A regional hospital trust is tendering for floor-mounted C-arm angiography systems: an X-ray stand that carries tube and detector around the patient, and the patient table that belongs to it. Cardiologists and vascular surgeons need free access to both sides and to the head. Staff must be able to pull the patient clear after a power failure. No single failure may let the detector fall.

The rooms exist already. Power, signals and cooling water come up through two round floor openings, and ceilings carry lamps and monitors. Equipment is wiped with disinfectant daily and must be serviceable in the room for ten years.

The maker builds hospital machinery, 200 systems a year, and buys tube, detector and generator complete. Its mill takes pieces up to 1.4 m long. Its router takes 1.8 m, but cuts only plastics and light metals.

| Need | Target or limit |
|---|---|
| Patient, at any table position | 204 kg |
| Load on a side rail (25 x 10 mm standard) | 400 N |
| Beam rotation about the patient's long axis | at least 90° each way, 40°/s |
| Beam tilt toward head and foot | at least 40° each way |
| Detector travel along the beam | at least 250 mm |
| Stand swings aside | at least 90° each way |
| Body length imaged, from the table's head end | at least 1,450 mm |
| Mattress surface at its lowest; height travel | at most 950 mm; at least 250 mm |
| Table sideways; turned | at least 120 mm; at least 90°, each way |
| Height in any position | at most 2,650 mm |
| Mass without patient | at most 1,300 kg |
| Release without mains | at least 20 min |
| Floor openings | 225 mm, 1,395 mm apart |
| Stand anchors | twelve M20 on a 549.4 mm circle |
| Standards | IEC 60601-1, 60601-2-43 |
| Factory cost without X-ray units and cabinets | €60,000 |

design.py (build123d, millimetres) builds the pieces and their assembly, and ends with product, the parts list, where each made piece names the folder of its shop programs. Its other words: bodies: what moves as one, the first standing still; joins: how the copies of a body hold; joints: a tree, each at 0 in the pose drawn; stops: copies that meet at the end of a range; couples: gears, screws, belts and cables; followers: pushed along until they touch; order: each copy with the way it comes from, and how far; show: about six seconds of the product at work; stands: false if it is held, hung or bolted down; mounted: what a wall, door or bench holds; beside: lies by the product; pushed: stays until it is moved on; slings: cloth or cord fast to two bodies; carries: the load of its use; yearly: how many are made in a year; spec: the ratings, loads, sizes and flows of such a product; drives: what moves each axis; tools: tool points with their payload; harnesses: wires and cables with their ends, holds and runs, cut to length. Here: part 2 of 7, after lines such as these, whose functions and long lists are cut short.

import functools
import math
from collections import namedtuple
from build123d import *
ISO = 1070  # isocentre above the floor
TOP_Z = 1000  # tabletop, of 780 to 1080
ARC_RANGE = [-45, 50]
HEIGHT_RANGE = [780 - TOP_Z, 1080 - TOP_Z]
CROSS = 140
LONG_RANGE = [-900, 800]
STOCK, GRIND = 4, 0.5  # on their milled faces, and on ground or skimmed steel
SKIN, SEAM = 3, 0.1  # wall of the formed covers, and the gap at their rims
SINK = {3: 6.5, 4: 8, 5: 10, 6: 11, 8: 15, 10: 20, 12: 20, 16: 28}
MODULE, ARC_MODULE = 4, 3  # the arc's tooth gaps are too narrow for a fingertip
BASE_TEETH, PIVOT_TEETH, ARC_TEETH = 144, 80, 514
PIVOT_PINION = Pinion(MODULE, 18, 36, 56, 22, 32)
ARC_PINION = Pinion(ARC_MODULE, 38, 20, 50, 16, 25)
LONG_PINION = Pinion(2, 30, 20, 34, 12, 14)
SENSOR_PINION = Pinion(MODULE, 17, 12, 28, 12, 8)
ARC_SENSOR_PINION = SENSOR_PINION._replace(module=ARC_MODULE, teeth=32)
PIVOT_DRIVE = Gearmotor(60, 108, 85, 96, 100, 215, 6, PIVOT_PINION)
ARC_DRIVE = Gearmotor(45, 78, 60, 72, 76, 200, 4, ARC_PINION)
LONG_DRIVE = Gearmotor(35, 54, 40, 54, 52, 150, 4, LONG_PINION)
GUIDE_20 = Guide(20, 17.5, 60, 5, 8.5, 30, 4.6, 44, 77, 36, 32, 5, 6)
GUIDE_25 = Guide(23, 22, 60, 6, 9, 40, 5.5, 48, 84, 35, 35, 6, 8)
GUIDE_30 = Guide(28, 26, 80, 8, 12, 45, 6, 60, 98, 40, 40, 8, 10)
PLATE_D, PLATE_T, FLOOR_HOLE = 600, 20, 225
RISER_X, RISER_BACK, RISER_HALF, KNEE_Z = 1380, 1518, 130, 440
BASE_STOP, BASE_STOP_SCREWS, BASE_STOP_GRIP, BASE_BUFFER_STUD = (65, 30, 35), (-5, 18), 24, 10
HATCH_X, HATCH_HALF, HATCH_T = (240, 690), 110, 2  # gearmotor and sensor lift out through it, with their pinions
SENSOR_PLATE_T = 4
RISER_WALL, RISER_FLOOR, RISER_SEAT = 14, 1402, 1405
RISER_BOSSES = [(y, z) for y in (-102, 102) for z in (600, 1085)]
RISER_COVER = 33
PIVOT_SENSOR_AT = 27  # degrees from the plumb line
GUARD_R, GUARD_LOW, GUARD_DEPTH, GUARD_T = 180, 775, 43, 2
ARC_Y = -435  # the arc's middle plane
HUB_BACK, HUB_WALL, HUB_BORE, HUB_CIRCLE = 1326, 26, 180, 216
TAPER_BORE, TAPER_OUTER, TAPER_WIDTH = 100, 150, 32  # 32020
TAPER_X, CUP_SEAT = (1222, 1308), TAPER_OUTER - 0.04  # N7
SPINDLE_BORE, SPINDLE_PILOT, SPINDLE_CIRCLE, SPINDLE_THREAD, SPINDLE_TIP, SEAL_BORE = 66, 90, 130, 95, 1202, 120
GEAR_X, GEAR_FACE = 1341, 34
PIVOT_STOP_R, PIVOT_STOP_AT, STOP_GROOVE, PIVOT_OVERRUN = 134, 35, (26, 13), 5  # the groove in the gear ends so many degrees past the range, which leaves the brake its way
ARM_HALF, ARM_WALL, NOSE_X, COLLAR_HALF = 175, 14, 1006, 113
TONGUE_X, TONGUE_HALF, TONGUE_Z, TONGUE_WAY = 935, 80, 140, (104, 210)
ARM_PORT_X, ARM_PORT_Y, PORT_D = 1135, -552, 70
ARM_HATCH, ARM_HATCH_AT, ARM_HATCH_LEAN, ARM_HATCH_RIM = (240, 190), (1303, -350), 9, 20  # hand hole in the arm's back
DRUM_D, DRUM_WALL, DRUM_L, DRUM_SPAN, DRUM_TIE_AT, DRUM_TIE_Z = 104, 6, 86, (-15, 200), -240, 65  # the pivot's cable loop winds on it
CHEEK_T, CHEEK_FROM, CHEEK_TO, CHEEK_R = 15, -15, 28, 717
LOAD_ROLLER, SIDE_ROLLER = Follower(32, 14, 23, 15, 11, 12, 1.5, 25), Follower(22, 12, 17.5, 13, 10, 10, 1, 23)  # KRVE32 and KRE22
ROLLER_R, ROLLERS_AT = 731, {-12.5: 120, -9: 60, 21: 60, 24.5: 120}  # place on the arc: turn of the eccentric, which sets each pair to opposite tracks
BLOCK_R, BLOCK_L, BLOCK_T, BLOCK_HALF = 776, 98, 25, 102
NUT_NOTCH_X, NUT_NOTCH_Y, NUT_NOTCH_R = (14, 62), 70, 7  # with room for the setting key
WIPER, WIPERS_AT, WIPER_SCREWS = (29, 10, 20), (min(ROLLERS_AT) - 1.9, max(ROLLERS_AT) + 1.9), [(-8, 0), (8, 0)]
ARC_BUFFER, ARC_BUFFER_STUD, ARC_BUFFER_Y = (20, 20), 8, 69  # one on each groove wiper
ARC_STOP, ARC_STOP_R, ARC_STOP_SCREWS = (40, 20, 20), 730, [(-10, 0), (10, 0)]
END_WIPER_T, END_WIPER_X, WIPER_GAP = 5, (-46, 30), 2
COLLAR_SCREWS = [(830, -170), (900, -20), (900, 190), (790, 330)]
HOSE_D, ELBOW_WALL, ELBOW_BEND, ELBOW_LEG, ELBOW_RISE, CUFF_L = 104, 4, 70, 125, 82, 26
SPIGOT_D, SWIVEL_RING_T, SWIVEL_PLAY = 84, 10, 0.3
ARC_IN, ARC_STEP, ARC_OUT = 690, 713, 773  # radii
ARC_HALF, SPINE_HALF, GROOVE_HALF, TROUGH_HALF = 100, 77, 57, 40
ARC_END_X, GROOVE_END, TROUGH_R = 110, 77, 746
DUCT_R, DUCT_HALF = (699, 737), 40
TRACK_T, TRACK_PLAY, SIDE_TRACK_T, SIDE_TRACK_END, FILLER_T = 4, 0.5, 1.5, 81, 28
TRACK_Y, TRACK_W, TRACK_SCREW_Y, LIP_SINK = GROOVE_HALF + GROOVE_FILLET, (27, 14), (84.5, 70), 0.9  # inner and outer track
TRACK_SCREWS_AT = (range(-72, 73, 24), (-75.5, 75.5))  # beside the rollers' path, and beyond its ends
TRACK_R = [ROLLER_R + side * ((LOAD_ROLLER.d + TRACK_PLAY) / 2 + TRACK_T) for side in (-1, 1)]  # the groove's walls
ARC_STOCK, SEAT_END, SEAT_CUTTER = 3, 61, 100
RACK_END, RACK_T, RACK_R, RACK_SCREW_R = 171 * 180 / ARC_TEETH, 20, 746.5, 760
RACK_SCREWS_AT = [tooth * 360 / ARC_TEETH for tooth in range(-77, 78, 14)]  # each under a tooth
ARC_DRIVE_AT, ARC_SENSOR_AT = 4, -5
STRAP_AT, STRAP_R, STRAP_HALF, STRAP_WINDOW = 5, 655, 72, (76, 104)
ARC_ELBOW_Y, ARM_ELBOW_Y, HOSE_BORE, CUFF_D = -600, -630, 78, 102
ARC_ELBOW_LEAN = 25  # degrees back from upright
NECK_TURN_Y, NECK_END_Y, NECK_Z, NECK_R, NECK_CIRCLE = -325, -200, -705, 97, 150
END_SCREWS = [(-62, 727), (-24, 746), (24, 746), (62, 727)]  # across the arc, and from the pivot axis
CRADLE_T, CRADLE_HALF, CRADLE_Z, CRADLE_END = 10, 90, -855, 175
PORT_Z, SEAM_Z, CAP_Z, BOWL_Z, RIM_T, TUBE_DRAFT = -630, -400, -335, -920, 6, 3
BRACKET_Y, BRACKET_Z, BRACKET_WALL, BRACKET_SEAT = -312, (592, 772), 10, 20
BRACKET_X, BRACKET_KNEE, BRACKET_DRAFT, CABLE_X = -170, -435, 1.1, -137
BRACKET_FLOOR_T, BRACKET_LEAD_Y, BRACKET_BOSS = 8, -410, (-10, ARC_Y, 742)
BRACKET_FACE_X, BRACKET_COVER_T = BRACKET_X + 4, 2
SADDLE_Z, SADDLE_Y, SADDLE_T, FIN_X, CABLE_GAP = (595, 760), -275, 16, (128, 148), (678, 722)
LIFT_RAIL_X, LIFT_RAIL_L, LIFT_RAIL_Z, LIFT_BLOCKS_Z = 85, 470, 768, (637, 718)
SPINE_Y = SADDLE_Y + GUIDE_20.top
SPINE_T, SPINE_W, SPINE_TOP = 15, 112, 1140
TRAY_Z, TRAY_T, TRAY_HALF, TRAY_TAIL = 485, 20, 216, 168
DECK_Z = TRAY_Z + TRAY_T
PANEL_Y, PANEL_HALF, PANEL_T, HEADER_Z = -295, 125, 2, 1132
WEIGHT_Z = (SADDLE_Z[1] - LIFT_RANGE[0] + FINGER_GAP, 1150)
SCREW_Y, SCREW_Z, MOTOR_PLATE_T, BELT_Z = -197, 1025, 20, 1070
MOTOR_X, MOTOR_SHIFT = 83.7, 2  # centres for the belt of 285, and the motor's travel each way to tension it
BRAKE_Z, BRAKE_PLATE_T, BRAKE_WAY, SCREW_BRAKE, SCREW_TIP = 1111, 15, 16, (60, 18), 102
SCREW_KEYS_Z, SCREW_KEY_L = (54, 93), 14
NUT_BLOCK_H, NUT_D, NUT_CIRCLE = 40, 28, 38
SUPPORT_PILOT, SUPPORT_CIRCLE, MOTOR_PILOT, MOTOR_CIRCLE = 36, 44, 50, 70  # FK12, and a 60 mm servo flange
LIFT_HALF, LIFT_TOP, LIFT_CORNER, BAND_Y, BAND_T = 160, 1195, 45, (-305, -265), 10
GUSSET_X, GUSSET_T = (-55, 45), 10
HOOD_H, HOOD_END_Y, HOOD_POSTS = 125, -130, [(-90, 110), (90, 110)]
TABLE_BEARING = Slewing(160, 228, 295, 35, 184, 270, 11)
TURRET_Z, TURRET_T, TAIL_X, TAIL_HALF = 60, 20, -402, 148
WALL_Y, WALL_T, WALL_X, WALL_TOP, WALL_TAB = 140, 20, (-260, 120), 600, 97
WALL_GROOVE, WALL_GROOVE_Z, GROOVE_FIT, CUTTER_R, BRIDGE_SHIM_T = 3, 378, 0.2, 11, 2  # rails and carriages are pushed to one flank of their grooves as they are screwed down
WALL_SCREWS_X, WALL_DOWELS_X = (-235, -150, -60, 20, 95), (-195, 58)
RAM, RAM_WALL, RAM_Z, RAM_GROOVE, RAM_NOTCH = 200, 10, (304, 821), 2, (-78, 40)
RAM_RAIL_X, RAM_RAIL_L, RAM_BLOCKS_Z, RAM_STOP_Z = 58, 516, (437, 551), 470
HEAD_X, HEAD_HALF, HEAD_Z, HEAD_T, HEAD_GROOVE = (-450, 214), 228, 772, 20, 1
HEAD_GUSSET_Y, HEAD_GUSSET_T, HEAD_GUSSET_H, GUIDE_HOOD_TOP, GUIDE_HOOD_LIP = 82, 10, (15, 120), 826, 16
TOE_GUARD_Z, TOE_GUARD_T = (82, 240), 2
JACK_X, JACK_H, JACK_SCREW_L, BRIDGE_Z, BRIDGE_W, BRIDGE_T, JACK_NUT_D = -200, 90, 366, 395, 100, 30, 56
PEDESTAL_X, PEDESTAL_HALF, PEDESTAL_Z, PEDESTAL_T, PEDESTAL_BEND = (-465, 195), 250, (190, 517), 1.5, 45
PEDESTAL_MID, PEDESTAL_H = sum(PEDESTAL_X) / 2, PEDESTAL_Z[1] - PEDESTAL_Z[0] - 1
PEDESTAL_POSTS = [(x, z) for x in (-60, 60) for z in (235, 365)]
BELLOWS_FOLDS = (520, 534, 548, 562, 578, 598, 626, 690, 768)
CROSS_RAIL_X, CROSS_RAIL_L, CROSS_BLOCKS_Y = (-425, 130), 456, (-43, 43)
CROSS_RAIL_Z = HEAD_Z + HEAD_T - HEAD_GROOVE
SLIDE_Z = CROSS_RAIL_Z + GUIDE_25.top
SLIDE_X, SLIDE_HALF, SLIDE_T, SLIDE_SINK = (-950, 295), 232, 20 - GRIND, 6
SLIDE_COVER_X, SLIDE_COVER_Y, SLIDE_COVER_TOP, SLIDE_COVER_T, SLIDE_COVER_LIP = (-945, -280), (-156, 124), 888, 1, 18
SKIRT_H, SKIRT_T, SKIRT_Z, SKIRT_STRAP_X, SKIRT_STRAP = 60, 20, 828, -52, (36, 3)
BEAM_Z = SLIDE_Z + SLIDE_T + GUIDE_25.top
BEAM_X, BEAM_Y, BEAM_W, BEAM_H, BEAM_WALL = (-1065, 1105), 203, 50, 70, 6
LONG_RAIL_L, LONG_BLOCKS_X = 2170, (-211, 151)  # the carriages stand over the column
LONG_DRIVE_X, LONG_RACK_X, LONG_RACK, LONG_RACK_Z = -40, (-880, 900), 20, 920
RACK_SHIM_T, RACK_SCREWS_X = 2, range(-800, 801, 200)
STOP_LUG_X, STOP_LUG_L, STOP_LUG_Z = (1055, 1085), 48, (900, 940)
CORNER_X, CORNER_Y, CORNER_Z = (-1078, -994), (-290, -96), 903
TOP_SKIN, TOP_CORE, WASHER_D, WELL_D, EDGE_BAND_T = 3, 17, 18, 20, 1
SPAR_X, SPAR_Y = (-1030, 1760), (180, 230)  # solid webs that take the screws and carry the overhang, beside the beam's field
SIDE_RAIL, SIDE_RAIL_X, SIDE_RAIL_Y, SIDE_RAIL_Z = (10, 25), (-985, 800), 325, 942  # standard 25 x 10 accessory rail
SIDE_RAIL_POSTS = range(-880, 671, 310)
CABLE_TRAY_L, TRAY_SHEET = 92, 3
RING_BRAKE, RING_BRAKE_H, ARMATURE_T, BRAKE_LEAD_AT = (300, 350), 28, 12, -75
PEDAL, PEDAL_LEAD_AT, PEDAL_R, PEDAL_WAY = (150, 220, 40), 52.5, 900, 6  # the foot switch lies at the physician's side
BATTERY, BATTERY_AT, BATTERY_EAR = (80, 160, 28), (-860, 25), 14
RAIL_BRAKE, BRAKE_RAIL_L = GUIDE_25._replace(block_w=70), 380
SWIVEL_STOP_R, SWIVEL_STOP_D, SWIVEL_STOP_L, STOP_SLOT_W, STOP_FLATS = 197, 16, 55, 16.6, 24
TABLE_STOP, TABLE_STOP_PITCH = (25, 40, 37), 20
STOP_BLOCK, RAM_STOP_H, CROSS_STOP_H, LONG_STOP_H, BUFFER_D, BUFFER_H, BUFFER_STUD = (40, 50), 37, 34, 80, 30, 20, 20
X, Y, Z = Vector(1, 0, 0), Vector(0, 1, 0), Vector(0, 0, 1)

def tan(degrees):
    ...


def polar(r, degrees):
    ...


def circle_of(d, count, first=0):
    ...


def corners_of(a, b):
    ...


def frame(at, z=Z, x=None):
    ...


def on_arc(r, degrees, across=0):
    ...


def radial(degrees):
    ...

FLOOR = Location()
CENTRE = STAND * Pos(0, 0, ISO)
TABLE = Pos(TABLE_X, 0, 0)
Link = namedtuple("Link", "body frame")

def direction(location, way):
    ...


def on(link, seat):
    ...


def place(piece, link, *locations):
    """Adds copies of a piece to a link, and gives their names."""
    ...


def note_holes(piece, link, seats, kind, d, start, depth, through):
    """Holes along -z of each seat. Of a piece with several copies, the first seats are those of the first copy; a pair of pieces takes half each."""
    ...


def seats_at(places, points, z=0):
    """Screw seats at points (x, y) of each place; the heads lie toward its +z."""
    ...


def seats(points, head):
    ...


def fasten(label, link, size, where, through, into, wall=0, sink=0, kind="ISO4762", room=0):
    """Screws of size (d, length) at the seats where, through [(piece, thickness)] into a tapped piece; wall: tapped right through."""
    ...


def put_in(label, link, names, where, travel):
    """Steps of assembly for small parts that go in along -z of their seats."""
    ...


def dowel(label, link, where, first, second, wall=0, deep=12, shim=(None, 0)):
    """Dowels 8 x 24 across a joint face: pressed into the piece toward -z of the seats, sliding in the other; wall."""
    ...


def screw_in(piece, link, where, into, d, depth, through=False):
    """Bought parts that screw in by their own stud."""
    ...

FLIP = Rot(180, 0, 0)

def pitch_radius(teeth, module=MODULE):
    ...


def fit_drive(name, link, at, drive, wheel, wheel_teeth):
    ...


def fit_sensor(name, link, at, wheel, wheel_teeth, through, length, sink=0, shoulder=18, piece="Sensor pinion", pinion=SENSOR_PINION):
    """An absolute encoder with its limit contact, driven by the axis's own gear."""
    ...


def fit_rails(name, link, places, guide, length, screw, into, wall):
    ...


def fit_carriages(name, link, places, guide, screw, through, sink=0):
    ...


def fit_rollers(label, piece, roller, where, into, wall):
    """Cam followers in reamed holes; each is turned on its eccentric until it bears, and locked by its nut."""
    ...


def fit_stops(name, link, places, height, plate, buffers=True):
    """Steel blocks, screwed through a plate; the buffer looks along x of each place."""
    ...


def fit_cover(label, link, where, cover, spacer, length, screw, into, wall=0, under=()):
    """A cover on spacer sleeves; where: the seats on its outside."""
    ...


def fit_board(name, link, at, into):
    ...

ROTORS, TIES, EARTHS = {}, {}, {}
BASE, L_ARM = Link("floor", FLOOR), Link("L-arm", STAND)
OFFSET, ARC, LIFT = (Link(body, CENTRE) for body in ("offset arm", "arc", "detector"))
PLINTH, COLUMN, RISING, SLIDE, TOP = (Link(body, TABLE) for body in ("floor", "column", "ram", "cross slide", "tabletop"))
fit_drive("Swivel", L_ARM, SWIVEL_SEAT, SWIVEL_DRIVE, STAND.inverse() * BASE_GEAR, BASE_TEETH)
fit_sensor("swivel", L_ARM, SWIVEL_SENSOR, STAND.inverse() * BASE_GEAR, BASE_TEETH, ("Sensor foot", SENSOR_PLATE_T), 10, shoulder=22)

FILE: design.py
dowel("riser dowels", L_ARM, seats([(1458, y, KNEE_Z) for y in (-105, 105)], Z), "Heel", "Riser")

# ---------------------------------------------------------------- Axis 2
PIVOT_GEAR = frame((GEAR_X, 0, 0), X)
PIVOT_SEAT = frame((RISER_SEAT, 0, ISO - pitch_radius(PIVOT_TEETH + PIVOT_PINION.teeth)), -X, -Z)
sensor_y, sensor_z = polar(pitch_radius(PIVOT_TEETH + SENSOR_PINION.teeth), 270 - PIVOT_SENSOR_AT)
PIVOT_SENSOR = frame((RISER_SEAT, sensor_y, ISO + sensor_z), -X, Z)
STAND_BOARD = frame((RISER_FLOOR, -48, 535), X, Y)
place("Pivot spindle", L_ARM, frame((SPINDLE_TIP, 0, ISO), X))
place("Lock nut", L_ARM, frame((TAPER_X[0], 0, ISO), -X))
TAPERS = [frame((TAPER_X[0], 0, 0), X), frame((TAPER_X[1] + TAPER_WIDTH, 0, 0), -X)]
place("Bearing cone", Link("L-arm", CENTRE), *TAPERS)
place("Bearing cup", OFFSET, *TAPERS)
place("Pivot housing", OFFSET, TAPERS[0])
place("Lip seal", OFFSET, frame((GEAR_X + 2, 0, 0), X))
place("Pivot gear", OFFSET, PIVOT_GEAR)
place("Offset arm", OFFSET)
fasten("pivot gear", OFFSET, (10, 70), seats_at(PIVOT_GEAR, circle_of(HUB_CIRCLE, 12, 15), GEAR_FACE), [("Pivot gear", GEAR_FACE), ("Pivot housing", GEAR_X - HUB_BACK)], "Offset arm", HUB_WALL, kind="ISO10642")
fasten("spindle", L_ARM, (12, 40), seats_at(frame((RISER_SEAT, 0, ISO), X), circle_of(SPINDLE_CIRCLE, 8, 22.5)), [("Riser", RISER_SEAT - RISER_X)], "Pivot spindle", 18)
stop_y, stop_z = polar(PIVOT_STOP_R, 270 + PIVOT_STOP_AT)
PIVOT_STOP_SEAT = frame((RISER_X, stop_y, ISO + stop_z), -X)
PIVOT_STOP, = fasten("pivot stop", L_ARM, (16, 20), [PIVOT_STOP_SEAT], [], "Riser", RISER_FLOOR - RISER_X)  # its head runs in the groove of the pivot gear
DRUM_SEAT = frame((SPINDLE_TIP, 0, ISO), -X, -Y) * Rot(0, 0, DRUM_TIE_AT)
place("Cable drum", L_ARM, DRUM_SEAT)
fasten("cable drum", L_ARM, (5, 16), seats_at(DRUM_SEAT, circle_of((SPINDLE_BORE + SPINDLE_THREAD) / 2, 4)[:3], DRUM_WALL), [("Cable drum", DRUM_WALL)], "Pivot spindle")
ARM_HATCH_SEAT = frame(ARM_HATCH_AT, polar(1, -ARM_HATCH_LEAN))
place("Arm hatch", OFFSET, ARM_HATCH_SEAT)
fasten("arm hatch", OFFSET, (5, 12), seats_at(ARM_HATCH_SEAT, corners_of(*(size - 30 for size in ARM_HATCH)), HATCH_T), [("Arm hatch", HATCH_T)], "Offset arm", ARM_WALL + 5, kind="ISO7380")
fit_drive("Pivot", L_ARM, PIVOT_SEAT, PIVOT_DRIVE, Pos(0, 0, ISO) * PIVOT_GEAR, PIVOT_TEETH)
fasten("pivot gearmotor", L_ARM, (10, 120), seats_at(PIVOT_SEAT * FLIP, corners_of(PIVOT_DRIVE.bolts, PIVOT_DRIVE.bolts), 98), [("Pivot gearmotor", 98)], "Riser", RISER_SEAT - RISER_X, PIVOT_DRIVE.height - 98)
fit_sensor("pivot", L_ARM, PIVOT_SENSOR, Pos(0, 0, ISO) * PIVOT_GEAR, PIVOT_TEETH, ("Riser", 19), 25, sink=6, shoulder=30)
fit_board("Stand board", L_ARM, STAND_BOARD, "Riser")
fit_cover("riser cover", L_ARM, seats([(RISER_BACK + RISER_COVER, y, z) for y, z in RISER_BOSSES], X), "Riser cover", "Riser spacer", RISER_COVER - SKIN, 45, "Riser")
fit_cover("gear guard", L_ARM, seats([(RISER_X - GUARD_T - GUARD_DEPTH, y, z) for y, z in ((-95, 805), (0, 800), (95, 805), (110, 855))], -X), "Gear guard", "Guard spacer", GUARD_DEPTH - SKIN, 55, "Riser", under=[("Guard plate", GUARD_T)])

# ---------------------------------------------------------------- Axis 3
ARC_GEAR = frame((0, ARC_Y + TROUGH_HALF, 0), -Y, X)
CHEEK_OUT = TONGUE_HALF + CHEEK_T
place("Arc", ARC)
place("Arc gear", ARC, ARC_GEAR)
GROOVES = [FLOOR, Pos(0, 2 * ARC_Y, 0) * FLIP]
LIP_R = ARC_OUT + 0.2 - LIP_SINK  # the heads of the outer tracks' screws in the arc's back
for piece in ("Inner track", "Outer track"):
    place(piece, ARC, *GROOVES)
TRACK_SCREWS = [[at * frame(on_arc(r, a, y), radial(a), Y) for at in GROOVES for a in angles] for r, y, angles in zip((TRACK_R[0] + TRACK_T, LIP_R), TRACK_SCREW_Y, TRACK_SCREWS_AT)]
fasten("inner tracks", ARC, (4, 14), TRACK_SCREWS[0], [("Inner track", TRACK_T)], "Arc", kind="ISO10642")
fasten("outer tracks", ARC, (4, 25), TRACK_SCREWS[1], [("Arc", LIP_R - TRACK_R[1])], "Outer track", TRACK_T, LIP_SINK, kind="ISO10642")
place("Side track", ARC, *[Pos(0, side * (SPINE_HALF + SIDE_TRACK_T / 2), 0) for side in (1, -1)])
place("Trough filler", ARC)  # keeps fingers out of the trough and its windows
place("End filler", ARC, FLOOR, Rot(0, SEAT_END + GROOVE_END, 0))
fasten("arc gear", ARC, (6, 50), seats([on_arc(RACK_SCREW_R, a, SPINE_HALF) for a in RACK_SCREWS_AT], Y), [("Arc", SPINE_HALF - TROUGH_HALF)], "Arc gear", RACK_T, kind="ISO10642")
BLOCKS = [frame(on_arc(BLOCK_R, a), radial(a + 90 * side), radial(a)) for a, side in ((CHEEK_TO, 1), (CHEEK_FROM, -1))]
for k, at in enumerate(BLOCKS):
    place("Roller block", OFFSET, at)
    rollers = [at * frame((0, side * (SPINE_HALF + SIDE_TRACK_T + SIDE_ROLLER.d / 2), BLOCK_T / 2), -X, Z) for side in (1, -1)]
    fit_rollers(f"side rollers {k + 1}", "Side roller", SIDE_ROLLER, rollers, None if k else "Roller block", NUT_NOTCH_X[0])
place("End wiper", OFFSET, *[at * Pos(0, 0, BLOCK_T) for at in BLOCKS])  # these and the groove wipers keep fingers, drapes and lines from the rollers
fasten("end wipers", OFFSET, (5, 12), seats_at(BLOCKS, [(20, -40), (20, 40)], BLOCK_T + END_WIPER_T), [("End wiper", END_WIPER_T)], "Roller block", kind="ISO7380")
for side, name in ((1, "Inner"), (-1, "Outer")):
    cheek, cover = f"{name} cheek", f"{name} collar cover"
    place(cheek, OFFSET)
    place(cover, OFFSET)
    rollers = [frame(on_arc(ROLLER_R, a, side * TONGUE_HALF), -Y * side, radial(a + turn)) for a, turn in ROLLERS_AT.items()]
    fit_rollers(f"{cheek} rollers", "Load roller", LOAD_ROLLER, rollers, cheek, CHEEK_T)
    dowel("cheek dowels", OFFSET, seats([(965, ARC_Y + side * TONGUE_HALF, z) for z in (-82, 82)], Y * side), "Offset arm", cheek, CHEEK_T)
    fasten(cheek, OFFSET, (12, 35), seats([(965, ARC_Y + side * CHEEK_OUT, z) for z in (-110, -55, 0, 55, 110)], Y * side), [(cheek, CHEEK_T)], "Offset arm", TONGUE_HALF - TONGUE_WAY[0] / 2)
    ends = [at * Pos(x, side * direction(at, Y).Y * (TONGUE_HALF + CHEEK_T / 2), BLOCK_T) for at in BLOCKS for x in (71, 89)]
    fasten("roller blocks", OFFSET, (6, 40), ends, [("Roller block", BLOCK_T)], cheek)
    fit_cover(cover, OFFSET, seats([(x, ARC_Y + side * COLLAR_HALF, z) for x, z in COLLAR_SCREWS], Y * side), cover, "Collar spacer", COLLAR_HALF - SKIN - CHEEK_OUT, 30, cheek, CHEEK_T)
WIPERS = [frame(on_arc(ROLLER_R, a, side * TONGUE_HALF), -Y * side, radial(a)) for side in (1, -1) for a in WIPERS_AT]
ARC_BUFFERS = [frame(on_arc(ROLLER_R, a, side * ARC_BUFFER_Y), radial(a + turn)) * Pos(0, 0, WIPER[1] / 2) for side in (1, -1) for a, turn in zip(WIPERS_AT, (-90, 90))]
for name, at, seat in zip(place("Groove wiper", OFFSET, *WIPERS), WIPERS, ARC_BUFFERS):
    cheek = "Inner cheek" if at.position.Y > ARC_Y else "Outer cheek"
    put_in(f"{cheek} wipers", OFFSET, [name], [at], 30)
    fasten(f"{cheek} wipers", OFFSET, (4, 30), seats_at(at * FLIP, WIPER_SCREWS, CHEEK_T), [(cheek, CHEEK_T)], None)
    put_in(f"{cheek} wipers", OFFSET, place("Arc buffer", OFFSET, seat), [seat], ARC_BUFFER_STUD + 2)
note_holes("Groove wiper", OFFSET, seats_at([at * FLIP for at in WIPERS], WIPER_SCREWS), "tap", 4, 0, WIPER[2], True)
note_holes("Groove wiper", OFFSET, ARC_BUFFERS, "tap", 6, 0, WIPER[1], True)
# The upper buffers meet the ends of the grooves, the lower ones a block in each.
ARC_STOP_AT, ARC_STOP_REACH = WIPERS_AT[0] + ARC_RANGE[0], WIPER[1] / 2 + ARC_BUFFER[1] + ARC_STOP[0] / 2
ARC_STOPS = [frame(on_arc(ARC_STOP_R, ARC_STOP_AT, side * GROOVE_HALF), Y * side, radial(ARC_STOP_AT - 90)) * Pos(ARC_STOP_REACH, 0, 0) for side in (1, -1)]
put_in("arc stops", ARC, place("Arc stop", ARC, *ARC_STOPS), ARC_STOPS, 60)
fasten("arc stops", ARC, (6, 30), seats_at(ARC_STOPS, ARC_STOP_SCREWS, ARC_STOP[2]), [("Arc stop", ARC_STOP[2])], "Arc", GROOVE_HALF - DUCT_HALF, kind="ISO10642")
ARC_SEAT = frame(on_arc(pitch_radius(ARC_TEETH + ARC_PINION.teeth, ARC_MODULE), ARC_DRIVE_AT, ARC_DRIVE.height - TONGUE_HALF), Y, Z)
ARC_SENSOR = frame(on_arc(pitch_radius(ARC_TEETH + ARC_SENSOR_PINION.teeth, ARC_MODULE), ARC_SENSOR_AT, ARC_DRIVE.height - TONGUE_HALF), Y, Z)
ARC_BOLTS = corners_of(ARC_DRIVE.bolts, ARC_DRIVE.bolts)
fit_drive("Arc", OFFSET, ARC_SEAT, ARC_DRIVE, ARC_GEAR, ARC_TEETH)
place("Sensor plate", OFFSET, ARC_SEAT)
fasten("arc gearmotor", OFFSET, (8, 30), seats_at(ARC_SEAT * FLIP, ARC_BOLTS, ARC_DRIVE.height + CHEEK_T), [("Outer cheek", CHEEK_T)], "Arc gearmotor")
fasten("sensor plate", OFFSET, (8, 16), seats_at(ARC_SEAT, ARC_BOLTS, SENSOR_PLATE_T), [("Sensor plate", SENSOR_PLATE_T)], "Arc gearmotor")
fit_sensor("arc", OFFSET, ARC_SENSOR, ARC_GEAR, ARC_TEETH, ("Sensor plate", SENSOR_PLATE_T), 10, shoulder=14, piece="Arc sensor pinion", pinion=ARC_SENSOR_PINION)
HOSE_FLANGE, FLANGE_T = frame((ARM_PORT_X, ARM_PORT_Y, 0), -Y, Z), 6
STRAP = frame(on_arc(ARC_IN - 8, STRAP_AT), -radial(STRAP_AT), Y)
place("Hose flange", OFFSET, HOSE_FLANGE)
ARC_ELBOW = frame(on_arc(STRAP_R, STRAP_AT, ARC_ELBOW_Y - ARC_Y), -Y, radial(90 - ARC_ELBOW_LEAN))
ARM_ELBOW = frame((ARM_PORT_X, ARM_ELBOW_Y, 0), -Y, Z)
ELBOWS = [(OFFSET, Link("arm elbow", CENTRE * ARM_ELBOW)), (ARC, Link("arc elbow", CENTRE * ARC_ELBOW))]
place("Hose saddle", ARC)
RING_SCREWS = [Rot(0, 0, a) * frame((HOSE_D / 2, 0, -SWIVEL_PLAY - SWIVEL_RING_T / 2), X) for a in (-45, 45, 135, 225)]
for (link, elbow), piece in zip(ELBOWS, ("Hose flange", "Hose saddle")):  # each turns in a split ring, and follows the hose as the arc travels
    place("Hose elbow", elbow)
    place("Swivel ring", Link(link.body, elbow.frame), FLOOR, Rot(0, 0, 180))
    fasten(f"{elbow.body} rings", Link(link.body, elbow.frame), (4, 8), RING_SCREWS, [(piece, ELBOW_WALL)], None, kind="ISO7380")
note_holes("Swivel ring", ELBOWS[0][1], 2 * RING_SCREWS, "tap", 4, ELBOW_WALL, (HOSE_D - SPIGOT_D) / 2 - ELBOW_WALL, True)
fasten("hose flange", OFFSET, (5, 16), seats_at(HOSE_FLANGE, circle_of(126, 4, 45), FLANGE_T), [("Hose flange", FLANGE_T)], "Offset arm", 20, kind="ISO7380")
fasten("hose saddle", ARC, (5, 12), seats_at(STRAP, corners_of(150, 124)), [("Hose saddle", 4.7)], "Arc", kind="ISO7380")

# ---------------------------------------------------------------- X-ray head
for piece in ("Tube neck", "Neck strip", "Tube cradle", "X-ray tube", "High-voltage tank", "Heat exchanger", "Collimator", "Front tube cover", "Rear tube cover", "Tube cap", "Tube bowl", "Lift bracket", "Bracket cover", "Bracket floor", "Bracket switch", "Bracket bumper", "Lift saddle", "Nut block"):
    place(piece, ARC)
HALVES, NECK_GRIP = [FLOOR, Rot(0, 0, 180)], 40
place("Cradle cheek", ARC, Pos(CRADLE_HALF, 0, 0), Pos(-CRADLE_HALF - CRADLE_T, 0, 0))
place("Upper rim", ARC, *HALVES)
place("Lower rim", ARC, *HALVES)
fasten("tube neck", ARC, (12, 60), seats([(ARC_END_X - NECK_GRIP, ARC_Y + u, -z) for u, z in END_SCREWS], -X), [("Tube neck", NECK_GRIP)], "Arc", sink=159)
for piece, way in (("Tube neck", -1), ("Lift bracket", 1)):
    dowel("arc dowels", ARC, seats([(ARC_END_X, ARC_Y + u, way * 698) for u in (-72, 72)], -X), "Arc", piece)
fasten("cradle", ARC, (10, 30), seats_at(frame((0, NECK_END_Y, NECK_Z), Y), circle_of(NECK_CIRCLE, 6), CRADLE_T), [("Tube cradle", CRADLE_T)], "Tube neck")
for unit, d, points in (("X-ray tube", 10, corners_of(130, 80)), ("High-voltage tank", 8, [(-65, 120), (65, 120)]), ("Heat exchanger", 8, [(-65, -105), (65, -105)])):
    fasten(unit, ARC, (d, 25), seats([(x, y, CRADLE_Z) for x, y in points], -Z), [("Tube cradle", CRADLE_T)], unit)
fasten("collimator", ARC, (8, 25), seats_at(FLOOR, corners_of(250, 80), PORT_Z + 12), [("Collimator", 12)], "X-ray tube")
fasten("upper rims", ARC, (5, 16), seats_at(HALVES, [(97, -60), (97, 60)], SEAM_Z + RIM_T), [("Upper rim", RIM_T)], "Collimator", kind="ISO7380")
fasten("lower rims", ARC, (5, 12), [half * frame((60, y, CRADLE_Z - RIM_T), -Z) for half in HALVES for y in (-155, 155)], [("Lower rim", RIM_T)], "Tube cradle", CRADLE_T, kind="ISO7380")
fasten("tube cap", ARC, (4, 12), seats_at(FLOOR, corners_of(153, 80), CAP_Z), [("Tube cap", SKIN)], "Collimator", kind="ISO7380")
BOWL_POSTS = corners_of(60, 132)
place("Bowl post", ARC, *seats_at(FLOOR, BOWL_POSTS, BOWL_Z + SKIN))
fasten("bowl posts", ARC, (5, 20), seats_at(FLOOR, BOWL_POSTS, CRADLE_Z + CRADLE_T), [("Tube cradle", CRADLE_T)], "Bowl post")
fasten("tube bowl", ARC, (5, 12), seats([(x, y, BOWL_Z) for x, y in BOWL_POSTS], -Z), [("Tube bowl", SKIN)], "Bowl post", kind="ISO7380")

# ---------------------------------------------------------------- Axis 4
for piece in ("Lift spine", "Detector tray", "Trim weight", "Motor plate", "Brake plate", "Lift panel", "Lift header", "Lift band", "Lift cover", "Detector hood", "Flat detector", "Upper bumper", "Collision ring", "Tray switch", "Ring switch"):
    place(piece, LIFT)
GUSSETS = [Pos(x, 0, 0) for x in GUSSET_X]
place("Gusset", LIFT, *GUSSETS)
SPINE_FACE, MOTOR_TOP = SPINE_Y + SPINE_T, SCREW_Z + MOTOR_PLATE_T
fasten("lift bracket", ARC, (12, 40), seats([(ARC_END_X - BRACKET_SEAT, ARC_Y + u, z) for u, z in END_SCREWS], -X), [("Lift bracket", BRACKET_SEAT)], "Arc", room=262)
MOUTHS = [frame((BRACKET_X + max(0, BRACKET_KNEE - ARC_Y - u) + (z - BRACKET_Z[0]) * tan(BRACKET_DRAFT) * (2 ** 0.5 if u < 0 else 1), ARC_Y + u, z), -X, Y) for u, z in END_SCREWS]
note_holes("Lift bracket", ARC, MOUTHS, "sink", SINK[12], -12, 42, False)  # ways for the driver
fasten("bracket cover", ARC, (5, 12), seats([(BRACKET_FACE_X - BRACKET_COVER_T, -326, z) for z in (620, 728)], -X), [("Bracket cover", BRACKET_COVER_T)], "Lift bracket", kind="ISO7380")
fasten("bracket floor", ARC, (5, 20), seats([(x, y, BRACKET_Z[0] - BRACKET_FLOOR_T) for x, y in ((98, -500), (98, -360), (-100, -324))], -Z), [("Bracket floor", BRACKET_FLOOR_T)], "Lift bracket", kind="ISO10642")
fasten("lift saddle", ARC, (8, 45), seats([(side * sum(FIN_X) / 2, SADDLE_Y - 9, z) for side in (-1, 1) for z in (612, 655, 742)], Y), [("Lift saddle", SADDLE_Y - 9 - BRACKET_Y)], "Lift bracket", 26, 9)
fit_rails("Lift", LIFT, [frame((side * LIFT_RAIL_X, SPINE_Y, LIFT_RAIL_Z), -Y, Z) for side in (-1, 1)], GUIDE_20, LIFT_RAIL_L, 20, "Lift spine", SPINE_T)
fit_carriages("Lift", ARC, [frame((side * LIFT_RAIL_X, SPINE_Y, z), -Y, Z) for side in (-1, 1) for z in LIFT_BLOCKS_Z], GUIDE_20, 16, [("Lift saddle", SADDLE_T - 4.5)], 4.5)
fasten("nut block", ARC, (6, 25), seats([(x, SADDLE_Y - 9, SADDLE_Z[1] - NUT_BLOCK_H / 2 + z) for x, z in corners_of(28, 20)], -Y), [("Lift saddle", 9)], "Nut block", sink=7)
NUT_SEAT, SCREW_SEAT, MOTOR_SEAT = Pos(0, SCREW_Y, SADDLE_Z[1]), Pos(0, SCREW_Y, SCREW_Z), Pos(MOTOR_X, SCREW_Y, SCREW_Z)
BALL_SCREW, LIFT_ROTOR = Link("ball screw", CENTRE), Link("lift rotor", CENTRE)
ROTORS.update({"ball screw": (LIFT, SCREW_SEAT), "lift rotor": (LIFT, MOTOR_SEAT)})
place("Ball nut", ARC, NUT_SEAT)
place("Ball screw", BALL_SCREW, SCREW_SEAT)
place("Support sleeve", BALL_SCREW, SCREW_SEAT)
place("Screw pulley", BALL_SCREW, Pos(0, SCREW_Y, BELT_Z))
place("Screw key", BALL_SCREW, *[SCREW_SEAT * Pos(0, 0, z) for z in SCREW_KEYS_Z])
BRAKE_SEAT = Pos(0, SCREW_Y, BRAKE_Z)  # a second brake and encoder on the screw itself hold the detector if the belt fails
place("Screw brake", LIFT, BRAKE_SEAT)
place("Brake hub", BALL_SCREW, BRAKE_SEAT)
fasten("screw brake", LIFT, (4, 30), seats_at(BRAKE_SEAT, circle_of(50, 3, 60), SCREW_BRAKE[1]), [("Screw brake", SCREW_BRAKE[1])], "Brake plate", BRAKE_PLATE_T)
fasten("brake plate", LIFT, (6, 30), seats([(x, SPINE_Y, BRAKE_Z - BRAKE_PLATE_T / 2) for x in (-40, 40)], -Y), [("Lift spine", SPINE_T)], "Brake plate", kind="ISO10642")
place("Screw support", LIFT, SCREW_SEAT)
place("Lift motor", LIFT, MOTOR_SEAT)
place("Lift motor shaft", LIFT_ROTOR, MOTOR_SEAT)
place("Motor pulley", LIFT_ROTOR, Pos(MOTOR_X, SCREW_Y, BELT_Z))
place("Lift belt", LIFT, Pos(0, SCREW_Y, BELT_Z))
for link, x, r in ((BALL_SCREW, 0, 5), (LIFT_ROTOR, MOTOR_X, 4)):
    fasten("pulleys", link, (4, 6), [frame((x, SCREW_Y + r + 6, BELT_Z + 17), Y)], [], None, kind="ISO4026", room=5)
fasten("ball nut", ARC, (5, 20), seats_at(NUT_SEAT, circle_of(NUT_CIRCLE, 4, 45), 10), [("Ball nut", 10)], "Nut block")
fasten("screw support", LIFT, (4, 25), seats_at(SCREW_SEAT, circle_of(SUPPORT_CIRCLE, 4, 45), MOTOR_PLATE_T + 10), [("Screw support", 10)], "Motor plate", MOTOR_PLATE_T)
fasten("lift motor", LIFT, (5, 30), seats_at(MOTOR_SEAT, circle_of(MOTOR_CIRCLE, 4, 45), MOTOR_PLATE_T), [(None, MOTOR_PLATE_T)], "Lift motor")
fasten("motor plate", LIFT, (6, 30), seats([(x, SPINE_Y, SCREW_Z + MOTOR_PLATE_T / 2) for x in (-65, -42, 42)], -Y), [("Lift spine", SPINE_T)], "Motor plate", kind="ISO10642")
fasten("trim weight", LIFT, (8, 30), seats([(x, SPINE_FACE, SPINE_TOP - 14) for x in (-90, -50, 50, 90)], Y), [("Lift spine", SPINE_T)], "Trim weight")
fasten("gussets", LIFT, (5, 25), [at * frame((GUSSET_T / 2, SPINE_Y, z), -Y) for at in GUSSETS for z in (535, 600)], [("Lift spine", SPINE_T)], "Gusset", kind="ISO10642")
fasten("tray", LIFT, (8, 40), seats([(x, SPINE_Y + SPINE_T / 2, TRAY_Z) for x in (-100, -25, 25, 100)], -Z), [("Detector tray", TRAY_T)], "Lift spine", kind="ISO10642")
fasten("tray", LIFT, (5, 30), [at * frame((GUSSET_T / 2, y, TRAY_Z), -Z) for at in GUSSETS for y in (-190, -125)], [("Detector tray", TRAY_T)], "Gusset", kind="ISO10642")
fasten("detector", LIFT, (8, 35), seats_at(FLOOR, [(x, y) for x in (-140, 140) for y in (-50, 170)], DECK_Z), [("Detector tray", TRAY_T)], "Flat detector")
BUFFER_Y = SADDLE_Y - SADDLE_T / 2
screw_in("Lift buffer", LIFT, [frame((0, BUFFER_Y, DECK_Z))], "Detector tray", 6, TRAY_T, True)
screw_in("Lift buffer", LIFT, [frame((0, BUFFER_Y, WEIGHT_Z[0]), -Z)], "Trim weight", 6, 14)
for into, z, sheets in (("Detector tray", TRAY_Z + TRAY_T / 2, ["Lift panel"]), ("Trim weight", HEADER_Z + 10, ["Lift header", "Lift panel"])):
    fasten("lift panel", LIFT, (4, 12), seats([(x, PANEL_Y - len(sheets) * PANEL_T, z) for x in (-70, 70)], -Y), [(sheet, PANEL_T) for sheet in sheets], into, kind="ISO7380")
fasten("lift band", LIFT, (5, 20), [frame((side * LIFT_HALF, -282, 1080), X * side) for side in (-1, 1)], [("Lift band", BAND_T)], "Trim weight", kind="ISO7380")
fasten("lift band", LIFT, (5, 30), seats([(side * (LIFT_HALF - BAND_T / 2), -280, TRAY_Z) for side in (-1, 1)], -Z), [("Detector tray", TRAY_T)], "Lift band", kind="ISO10642")
SLOT_COVERS = {"Upper slot cover": (SADDLE_Z[1], WEIGHT_Z[0]), "Lower slot cover": (DECK_Z, SADDLE_Z[0])}
for piece in SLOT_COVERS:
    place(piece, ARC, *[Pos(0, PANEL_Y - PANEL_T / 2, 0) * half for half in HALVES])
place("Hood post", LIFT, *seats_at(FLOOR, HOOD_POSTS, DECK_Z))
fasten("hood posts", LIFT, (5, 30), seats([(x, y, TRAY_Z) for x, y in HOOD_POSTS], -Z), [("Detector tray", TRAY_T)], "Hood post", kind="ISO10642")
fasten("hood", LIFT, (5, 16), seats_at(FLOOR, HOOD_POSTS, DECK_Z + HOOD_H), [("Detector hood", SKIN)], "Hood post", kind="ISO7380")

# ---------------------------------------------------------------- Table: swivel and lift
TURRET_TOP, HEAD_TOP, SLIDE_TOP, BEAM_TOP = TURRET_Z + TURRET_T, HEAD_Z + HEAD_T, SLIDE_Z + SLIDE_T, BEAM_Z + BEAM_H - GRIND
SHIM_T = TURRET_Z - PLATE_T - TABLE_BEARING.width
WALL_PAIR, WALLS = ("Far column wall", "Column wall"), [Pos(0, side * (WALL_Y + WALL_T / 2), 0) for side in (1, -1)]
COVERS = [Pos(PEDESTAL_MID, 0, 0) * half for half in HALVES]
place("Table plate", PLINTH)
place("Table outer ring", PLINTH, Pos(0, 0, PLATE_T))
place("Table inner ring", COLUMN, Pos(0, 0, PLATE_T))
place("Bearing shim", COLUMN, Pos(0, 0, TURRET_Z - SHIM_T))
place("Cable tray", COLUMN)
place("Cable sleeve", COLUMN, Pos(0, 0, TURRET_Z))  # keeps the slack of the cables from under the ram
place("Pedestal cover", COLUMN, *COVERS)
for piece in (*WALL_PAIR, "Turret plate", "Column tie", "Toe guard", "Nut bridge", "Bellows frame", "Bellows"):
    place(piece, COLUMN)

for piece in ("Ram", "Head plate", "Nose plate"):
    place(piece, RISING)
place("Head gusset", RISING, *[Pos(0, side * HEAD_GUSSET_Y, 0) for side in (-1, 1)])
for piece, side in (("Near guide hood", -1), ("Far guide hood", 1)):  # at low table the walls and the upper carriages rise into them
    place(piece, RISING)
    fasten("guide hoods", RISING, (5, 12), seats_at(FLOOR, [(-RAM / 2 - 10, side * y) for y in (125, 205)], HEAD_TOP + SKIN), [(piece, SKIN)], "Head plate", kind="ISO7380")
fasten("table bearing", PLINTH, (10, 40), seats_at(FLOOR, circle_of(TABLE_BEARING.outer_circle, 12), PLATE_T + 22), [("Table outer ring", 22)], "Table plate", PLATE_T, TABLE_BEARING.sink)
dowel("table dowels", PLINTH, seats_at(FLOOR, circle_of(TABLE_BEARING.outer_circle, 2, 15), PLATE_T), "Table plate", "Table outer ring")
dowel("turret dowels", COLUMN, seats([(x, y, TURRET_Z) for x, y in circle_of(TABLE_BEARING.inner_circle, 2)], -Z), "Turret plate", "Table inner ring", deep=10, shim=("Bearing shim", SHIM_T))
fasten("turret", COLUMN, (10, 45), seats_at(FLOOR, circle_of(TABLE_BEARING.inner_circle, 12, 15), TURRET_TOP), [("Turret plate", TURRET_T), ("Bearing shim", SHIM_T)], "Table inner ring", 33, kind="ISO10642")
# Both walls stand on milled feet. The near one is dowelled; the far one finds its place from the ram's carriages, and is screwed down after them.
dowel("wall dowels", COLUMN, seats_at(WALLS[1], [(x, 0) for x in WALL_DOWELS_X], TURRET_TOP), "Turret plate", "Column wall")
for piece, at in zip(WALL_PAIR, WALLS):
    fasten(piece, COLUMN, (10, 30), [at * frame((x, 0, TURRET_TOP - 9), -Z) for x in WALL_SCREWS_X], [("Turret plate", 9)], piece, sink=TURRET_T - 9)
fasten("column tie", COLUMN, (8, 25), [at * frame((WALL_X[1] + 8, 0, z), X) for at in WALLS for z in (130, 310, 490)], [("Column tie", 8)], WALL_PAIR)
fasten("toe guard", COLUMN, (5, 12), [at * frame((WALL_X[0] - TOE_GUARD_T, 0, z), -X) for at in WALLS for z in (125, 220)], [("Toe guard", TOE_GUARD_T)], WALL_PAIR, kind="ISO7380")
fasten("cable tray", COLUMN, (6, 16), [frame((TAIL_X + x, side * (TAIL_HALF + TRAY_SHEET), TURRET_Z + TURRET_T / 2), Y * side) for side in (1, -1) for x in (22, 72)], [("Cable tray", TRAY_SHEET)], "Turret plate")
RAM_SIDES = [(side, x) for side in (1, -1) for x in (-RAM_RAIL_X, RAM_RAIL_X)]
RAM_SEAT = RAM / 2 - RAM_GROOVE
RAM_BLOCKS = [frame((x, side * RAM_SEAT, z), Y * side, Z) for side, x in RAM_SIDES for z in RAM_BLOCKS_Z]
fit_rails("Ram", RISING, [frame((x, side * RAM_SEAT, RAM_Z[1] - RAM_RAIL_L / 2), Y * side, Z) for side, x in RAM_SIDES], GUIDE_30, RAM_RAIL_L, 25, "Ram", RAM_WALL - RAM_GROOVE)
fit_carriages("Ram", COLUMN, RAM_BLOCKS, GUIDE_30, 25, [(WALL_PAIR, WALL_T - WALL_GROOVE)])
STOP_REACH = STOP_BLOCK[0] / 2 + BUFFER_H
RAM_STOPS = [frame((0, RAM / 2, RAM_STOP_Z - travel - way * (STOP_BLOCK[0] / 2 + STOP_REACH)), Y, Z * way) for travel, way in zip(HEIGHT_RANGE, (-1, 1))]
for name, link, at, into, wall in (("upper", RISING, RAM_STOPS[0], "Ram", RAM_WALL), ("lower", RISING, RAM_STOPS[1], "Ram", RAM_WALL), ("fixed", COLUMN, frame((0, WALL_Y, RAM_STOP_Z), -Y, Z), WALL_PAIR[0], WALL_T)):
    first = place("Ram stop", link, at) == ["Ram stop-1"]
    fasten(f"{name} ram stop", link, (8, 40), seats_at(at, circle_of(30, 2, 90), 28), [("Ram stop" if first else None, 28)], into, wall, RAM_STOP_H - 28)
screw_in("End buffer", RISING, [at * frame((STOP_BLOCK[0] / 2, 0, RAM_STOP_H - BUFFER_D / 2), X) for at in RAM_STOPS], "Ram stop", 8, BUFFER_STUD + 3)
JACK_SEAT, JACK_NUT = frame((JACK_X, 0, HEAD_Z - JACK_H), -Z, -X), Pos(JACK_X, 0, BRIDGE_Z + BRIDGE_T)
ROTORS["jack screw"] = (RISING, JACK_SEAT)
place("Screw jack", RISING, JACK_SEAT)
place("Jack screw", Link("jack screw", TABLE), JACK_SEAT)
place("Jack nut", COLUMN, JACK_NUT)
fasten("screw jack", RISING, (10, 35), seats_at(JACK_SEAT * FLIP, corners_of(86, 86), JACK_H + HEAD_T), [("Head plate", HEAD_T)], "Screw jack", kind="ISO10642")
fasten("jack nut", COLUMN, (8, 30), seats_at(JACK_NUT, circle_of(74, 4, 45), 15), [("Jack nut", 15)], "Nut bridge", BRIDGE_T)
place("Bridge shim", COLUMN, frame((JACK_X, WALL_Y, BRIDGE_Z + BRIDGE_T / 2), -Y))  # ground to the gap that is gauged at the column's open end
for piece, side, shims in zip(WALL_PAIR, (1, -1), ([("Bridge shim", BRIDGE_SHIM_T)], [])):
    fasten("nut bridge", COLUMN, (12, 40), seats([(JACK_X + x, side * (WALL_Y + WALL_T), BRIDGE_Z + BRIDGE_T / 2) for x in (-30, 30)], Y * side), [(piece, WALL_T), *shims], "Nut bridge")
POST_L = PEDESTAL_HALF - PEDESTAL_T - WALL_Y - WALL_T
POSTS = [frame((PEDESTAL_MID + x, side * (WALL_Y + WALL_T), z), Y * side) for side in (1, -1) for x, z in PEDESTAL_POSTS]
place("Cover post", COLUMN, *POSTS)
fasten("cover posts", COLUMN, (5, 30), [at * FLIP * Pos(0, 0, WALL_T) for at in POSTS], [(WALL_PAIR, WALL_T)], "Cover post")
fasten("pedestal covers", COLUMN, (5, 12), [at * frame((x, side * PEDESTAL_HALF, z), Y * side) for at in COVERS for side in (1, -1) for x, z in PEDESTAL_POSTS[2:]], [("Pedestal cover", PEDESTAL_T)], None, kind="ISO7380")
note_holes("Cover post", COLUMN, [at * Pos(0, 0, POST_L) for at in POSTS], "tap", 5, 0, 13, False)
fasten("bellows frame", COLUMN, (5, 12), seats_at(WALLS, [(-240, 0), (-130, 0), (110, 0)], BELLOWS_FOLDS[0]), [("Bellows frame", BELLOWS_FOLDS[0] - PEDESTAL_Z[1])], WALL_PAIR, kind="ISO7380")
SWIVEL_LOCK, CROSS_LOCK = Pos(0, 0, PLATE_T), frame((-335, -22, CROSS_RAIL_Z), Z, Y)
place("Ring brake", PLINTH, SWIVEL_LOCK)
place("Brake armature", COLUMN, Pos(0, 0, TURRET_Z - ARMATURE_T))
fasten("ring brake", PLINTH, (8, 30), seats_at(SWIVEL_LOCK, circle_of(sum(RING_BRAKE) / 2, 8), 18), [("Ring brake", 18)], "Table plate", PLATE_T, RING_BRAKE_H - 18)
fasten("brake armature", COLUMN, (8, 30), seats_at(HALVES, [polar(sum(RING_BRAKE) / 4, a) for a in (-30, 0, 30)], TURRET_TOP), [("Turret plate", TURRET_T)], "Brake armature", ARMATURE_T)
dowel("brake dowels", PLINTH, seats_at(SWIVEL_LOCK, circle_of(sum(RING_BRAKE) / 2, 2, -10)), "Table plate", "Ring brake")
dowel("armature dowels", COLUMN, seats([(x, y, TURRET_Z) for x, y in circle_of(sum(RING_BRAKE) / 2, 2, -15)], -Z), "Turret plate", "Brake armature", ARMATURE_T, 13)
# A bolt hangs loose in a slot of the turret. A buffer on the plate pushes it by its nut to the slot's end, and so ends the turn just past 180 degrees each way.
SWIVEL_STOP, STOP_TRAVEL = Link("swivel stop", TABLE), (TABLE_STOP[0] + STOP_FLATS) / 2 + BUFFER_H + 3
place("Stop bolt", SWIVEL_STOP, Pos(-SWIVEL_STOP_R, 0, TURRET_TOP))
place("Stop bolt nut", SWIVEL_STOP, frame((-SWIVEL_STOP_R, 0, TURRET_Z - 0.3), -Z))
TABLE_STOP_SEAT = frame((SWIVEL_STOP_R, 0, PLATE_T), Z, Y)
TABLE_BUFFER_SEATS = [TABLE_STOP_SEAT * frame((side * TABLE_STOP[0] / 2, 0, TABLE_STOP[2] - BUFFER_D / 2), X * side) for side in (1, -1)]
put_in("table stop", PLINTH, place("Table stop", PLINTH, TABLE_STOP_SEAT), [TABLE_STOP_SEAT], 60)
fasten("table stop", PLINTH, (8, 30), seats_at(TABLE_STOP_SEAT * FLIP, circle_of(TABLE_STOP_PITCH, 2, 90), PLATE_T), [("Table plate", PLATE_T)], "Table stop", kind="ISO10642")
TABLE_BUFFERS = place("Base buffer", PLINTH, *TABLE_BUFFER_SEATS)
put_in("table stop", PLINTH, TABLE_BUFFERS, TABLE_BUFFER_SEATS, BASE_BUFFER_STUD + 2)
note_holes("Table stop", PLINTH, TABLE_BUFFER_SEATS[:1], "tap", 8, 0, TABLE_STOP[0], True)
PEDAL_LEAD = on(PLINTH, Rot(0, 0, PEDAL_LEAD_AT))
place("Foot switch", PEDAL_LEAD, Pos(PEDAL_R, 0, 0))

# ---------------------------------------------------------------- Table: slides and top
BEAMS = [Pos(sum(BEAM_X) / 2, 0, 0) * half * Pos(0, BEAM_Y, 0) for half in HALVES]
SKIRTS = [Pos(sum(SLIDE_X) / 2, 0, 0) * half * Pos(0, SLIDE_HALF, 0) for half in HALVES]
BEAM_PAIR, BEAM_IN = ("Rack beam", "Frame beam"), BEAM_Y - BEAM_W / 2
SLIDE_GRIP = [("Cross plate", SLIDE_T - SLIDE_SINK)]  # counterbored, so that 6.5 of each screw enters its carriage
place("Cross plate", SLIDE)
place("Cross plate beam", SLIDE, *SKIRTS)
for piece, at in zip(BEAM_PAIR, BEAMS):
    place(piece, TOP, at)
place("Frame bar", TOP, Pos(BEAM_X[0] + BEAM_W / 2, 0, 0))
for piece in ("Frame tie", "Stop lug", "Long rack", "Corner cover"):
    place(piece, TOP)
place("Edge band", TOP, Pos(0, 0, BEAM_TOP))
place("Lower skin", TOP, Pos(0, 0, BEAM_TOP))
place("Top core", TOP, *[Pos(0, 0, BEAM_TOP + TOP_SKIN + k * TOP_CORE) for k in (0, 1)])
place("Top spar", TOP, *[Pos(0, side * sum(SPAR_Y) / 2, BEAM_TOP + TOP_SKIN) for side in (1, -1)])
place("Upper skin", TOP, Pos(0, 0, TOP_Z - TOP_SKIN))
place("Mattress", TOP, Pos(0, 0, TOP_Z))
fit_rails("Brake", RISING, [CROSS_LOCK], RAIL_BRAKE, BRAKE_RAIL_L, 25, "Head plate", HEAD_T - HEAD_GROOVE)
fit_carriages("Brake", SLIDE, [CROSS_LOCK], RAIL_BRAKE, 20, SLIDE_GRIP, SLIDE_SINK)
fasten("cross plate beams", SLIDE, (10, 35), [at * frame((x, SKIRT_T, SLIDE_Z + SLIDE_T / 2), Y) for at in SKIRTS for x in range(-560, 561, 160)], [("Cross plate beam", SKIRT_T)], "Cross plate", kind="ISO10642")
fit_rails("Cross", RISING, [frame((x, 0, CROSS_RAIL_Z), Z, Y) for x in CROSS_RAIL_X], GUIDE_25, CROSS_RAIL_L, 25, ("Head plate", "Nose plate"), HEAD_T - HEAD_GROOVE)
fit_carriages("Cross", SLIDE, [frame((x, y, CROSS_RAIL_Z), Z, Y) for x in CROSS_RAIL_X for y in CROSS_BLOCKS_Y], GUIDE_25, 20, SLIDE_GRIP, SLIDE_SINK)
fit_rails("Long", TOP, [at * frame((0, 0, BEAM_Z), -Z) for at in BEAMS], GUIDE_25, LONG_RAIL_L, 20, BEAM_PAIR, BEAM_WALL - GRIND)
fit_carriages("Long", SLIDE, [frame((x, side * BEAM_Y, BEAM_Z), -Z) for side in (1, -1) for x in LONG_BLOCKS_X], GUIDE_25, 20, SLIDE_GRIP, SLIDE_SINK)
SCALE_SEAT = frame((-386, -22, HEAD_TOP), Z, Y)
place("Cross scale", RISING, SCALE_SEAT)
place("Read head", SLIDE, SCALE_SEAT)
fasten("read head", SLIDE, (6, 20), seats_at(SCALE_SEAT, circle_of(36, 2), SLIDE_TOP - SLIDE_SINK - HEAD_TOP), SLIDE_GRIP, "Read head", sink=SLIDE_SINK)
STRAP_SEATS = [at * frame((sum(SLIDE_X) / 2 - SKIRT_STRAP_X, SKIRT_T, SKIRT_Z + SKIRT_H / 2), Y, Z) for at in SKIRTS]
place("Skirt strap", SLIDE, *STRAP_SEATS)
fasten("skirt straps", SLIDE, (5, 12), seats_at(STRAP_SEATS, circle_of(36, 2), SKIRT_STRAP[1]), [("Skirt strap", SKIRT_STRAP[1])], "Cross plate beam", kind="ISO7380")
place("Back-up battery", SLIDE, Pos(*BATTERY_AT, SLIDE_TOP))
fasten("battery", SLIDE, (5, 12), seats_at(Pos(*BATTERY_AT, SLIDE_TOP), corners_of(BATTERY[0] + BATTERY_EAR, 100), SKIN), [("Back-up battery", SKIN)], "Cross plate", SLIDE_T, kind="ISO7380")
place("Slide cover", SLIDE)  # the top leaves the board bare at the head end of its travel
fasten("slide cover", SLIDE, (5, 12), seats_at(FLOOR, [(x, y + side * 11) for x in (-860, -480) for y, side in zip(SLIDE_COVER_Y, (-1, 1))], SLIDE_TOP + SLIDE_COVER_T), [("Slide cover", SLIDE_COVER_T)], "Cross plate", SLIDE_T, kind="ISO7380")
CROSS_STOP_X, LONG_STOP_Y = 183, -150
fit_stops("Cross", RISING, [frame((CROSS_STOP_X, side * (CROSS + STOP_BLOCK[0] / 2 + STOP_REACH), HEAD_TOP), Z, -Y * side) for side in (-1, 1)], CROSS_STOP_H, ("Nose plate", HEAD_T))
fit_stops("Cross", SLIDE, [frame((CROSS_STOP_X, 0, SLIDE_Z), -Z, Y)], CROSS_STOP_H, ("Cross plate", SLIDE_T), buffers=False)
LONG_STOPS = [frame((face + travel - way * STOP_REACH, LONG_STOP_Y, SLIDE_TOP), Z, X * way) for face, travel, way in zip((STOP_LUG_X[0], BEAM_X[0] + BEAM_W), LONG_RANGE, (1, -1))]
fit_stops("Long", SLIDE, LONG_STOPS, LONG_STOP_H, ("Cross plate", SLIDE_T))
RACK_BACK_Y = BEAM_IN - RACK_SHIM_T
RACK_SEATS = seats([(x, RACK_BACK_Y, LONG_RACK_Z + LONG_RACK / 2) for x in RACK_SCREWS_X], Y)
place("Rack shim", TOP, *RACK_SEATS)  # peeled until the rack runs parallel to the rail
fasten("long rack", TOP, (6, 60), seats_at(RACK_SEATS, [(0, 0)], RACK_SHIM_T + BEAM_W), [("Rack beam", BEAM_W), (None, RACK_SHIM_T)], "Long rack")
fasten("corner cover", TOP, (5, 16), [frame((-1040, -BEAM_Y - BEAM_W / 2 - 8, 930), -Y)], [("Corner cover", 8)], "Frame beam", BEAM_WALL, -CORNER_Y[0] - BEAM_Y - BEAM_W / 2 - 8)
RACK_PITCH_Y = RACK_BACK_Y - LONG_RACK + LONG_PINION.module
LONG_SEAT = frame((LONG_DRIVE_X, RACK_PITCH_Y - pitch_radius(LONG_PINION.teeth, LONG_PINION.module), SLIDE_TOP + LONG_DRIVE.height), Z, -Y)
fit_drive("Long", SLIDE, LONG_SEAT, LONG_DRIVE, Rot(0, 0, 180 / LONG_PINION.teeth), 0)
fasten("long gearmotor", SLIDE, (6, 25), seats_at(LONG_SEAT * FLIP, corners_of(LONG_DRIVE.bolts, LONG_DRIVE.bolts), LONG_DRIVE.height + SLIDE_T - SLIDE_SINK), SLIDE_GRIP, "Long gearmotor", sink=SLIDE_SINK)
SPAR_TOP, SPAR_H = TOP_Z - TOP_SKIN, 2 * TOP_CORE
TOP_SCREWS = seats([(sum(BEAM_X) / 2 + x, side * sum(SPAR_Y) / 2, SPAR_TOP) for side in (1, -1) for x in range(-1000, 1001, 400)], Z)
fasten("tabletop", TOP, (8, 45), TOP_SCREWS, [("Top spar", SPAR_H), ("Lower skin", TOP_SKIN)], BEAM_PAIR, BEAM_WALL, kind="ISO10642", room=TOP_SKIN)
RAIL_POST_L = SIDE_RAIL_Y - BEAM_Y - BEAM_W / 2
RAIL_POSTS = [frame((x, side * (BEAM_Y + BEAM_W / 2), SIDE_RAIL_Z), Y * side) for side in (1, -1) for x in SIDE_RAIL_POSTS]
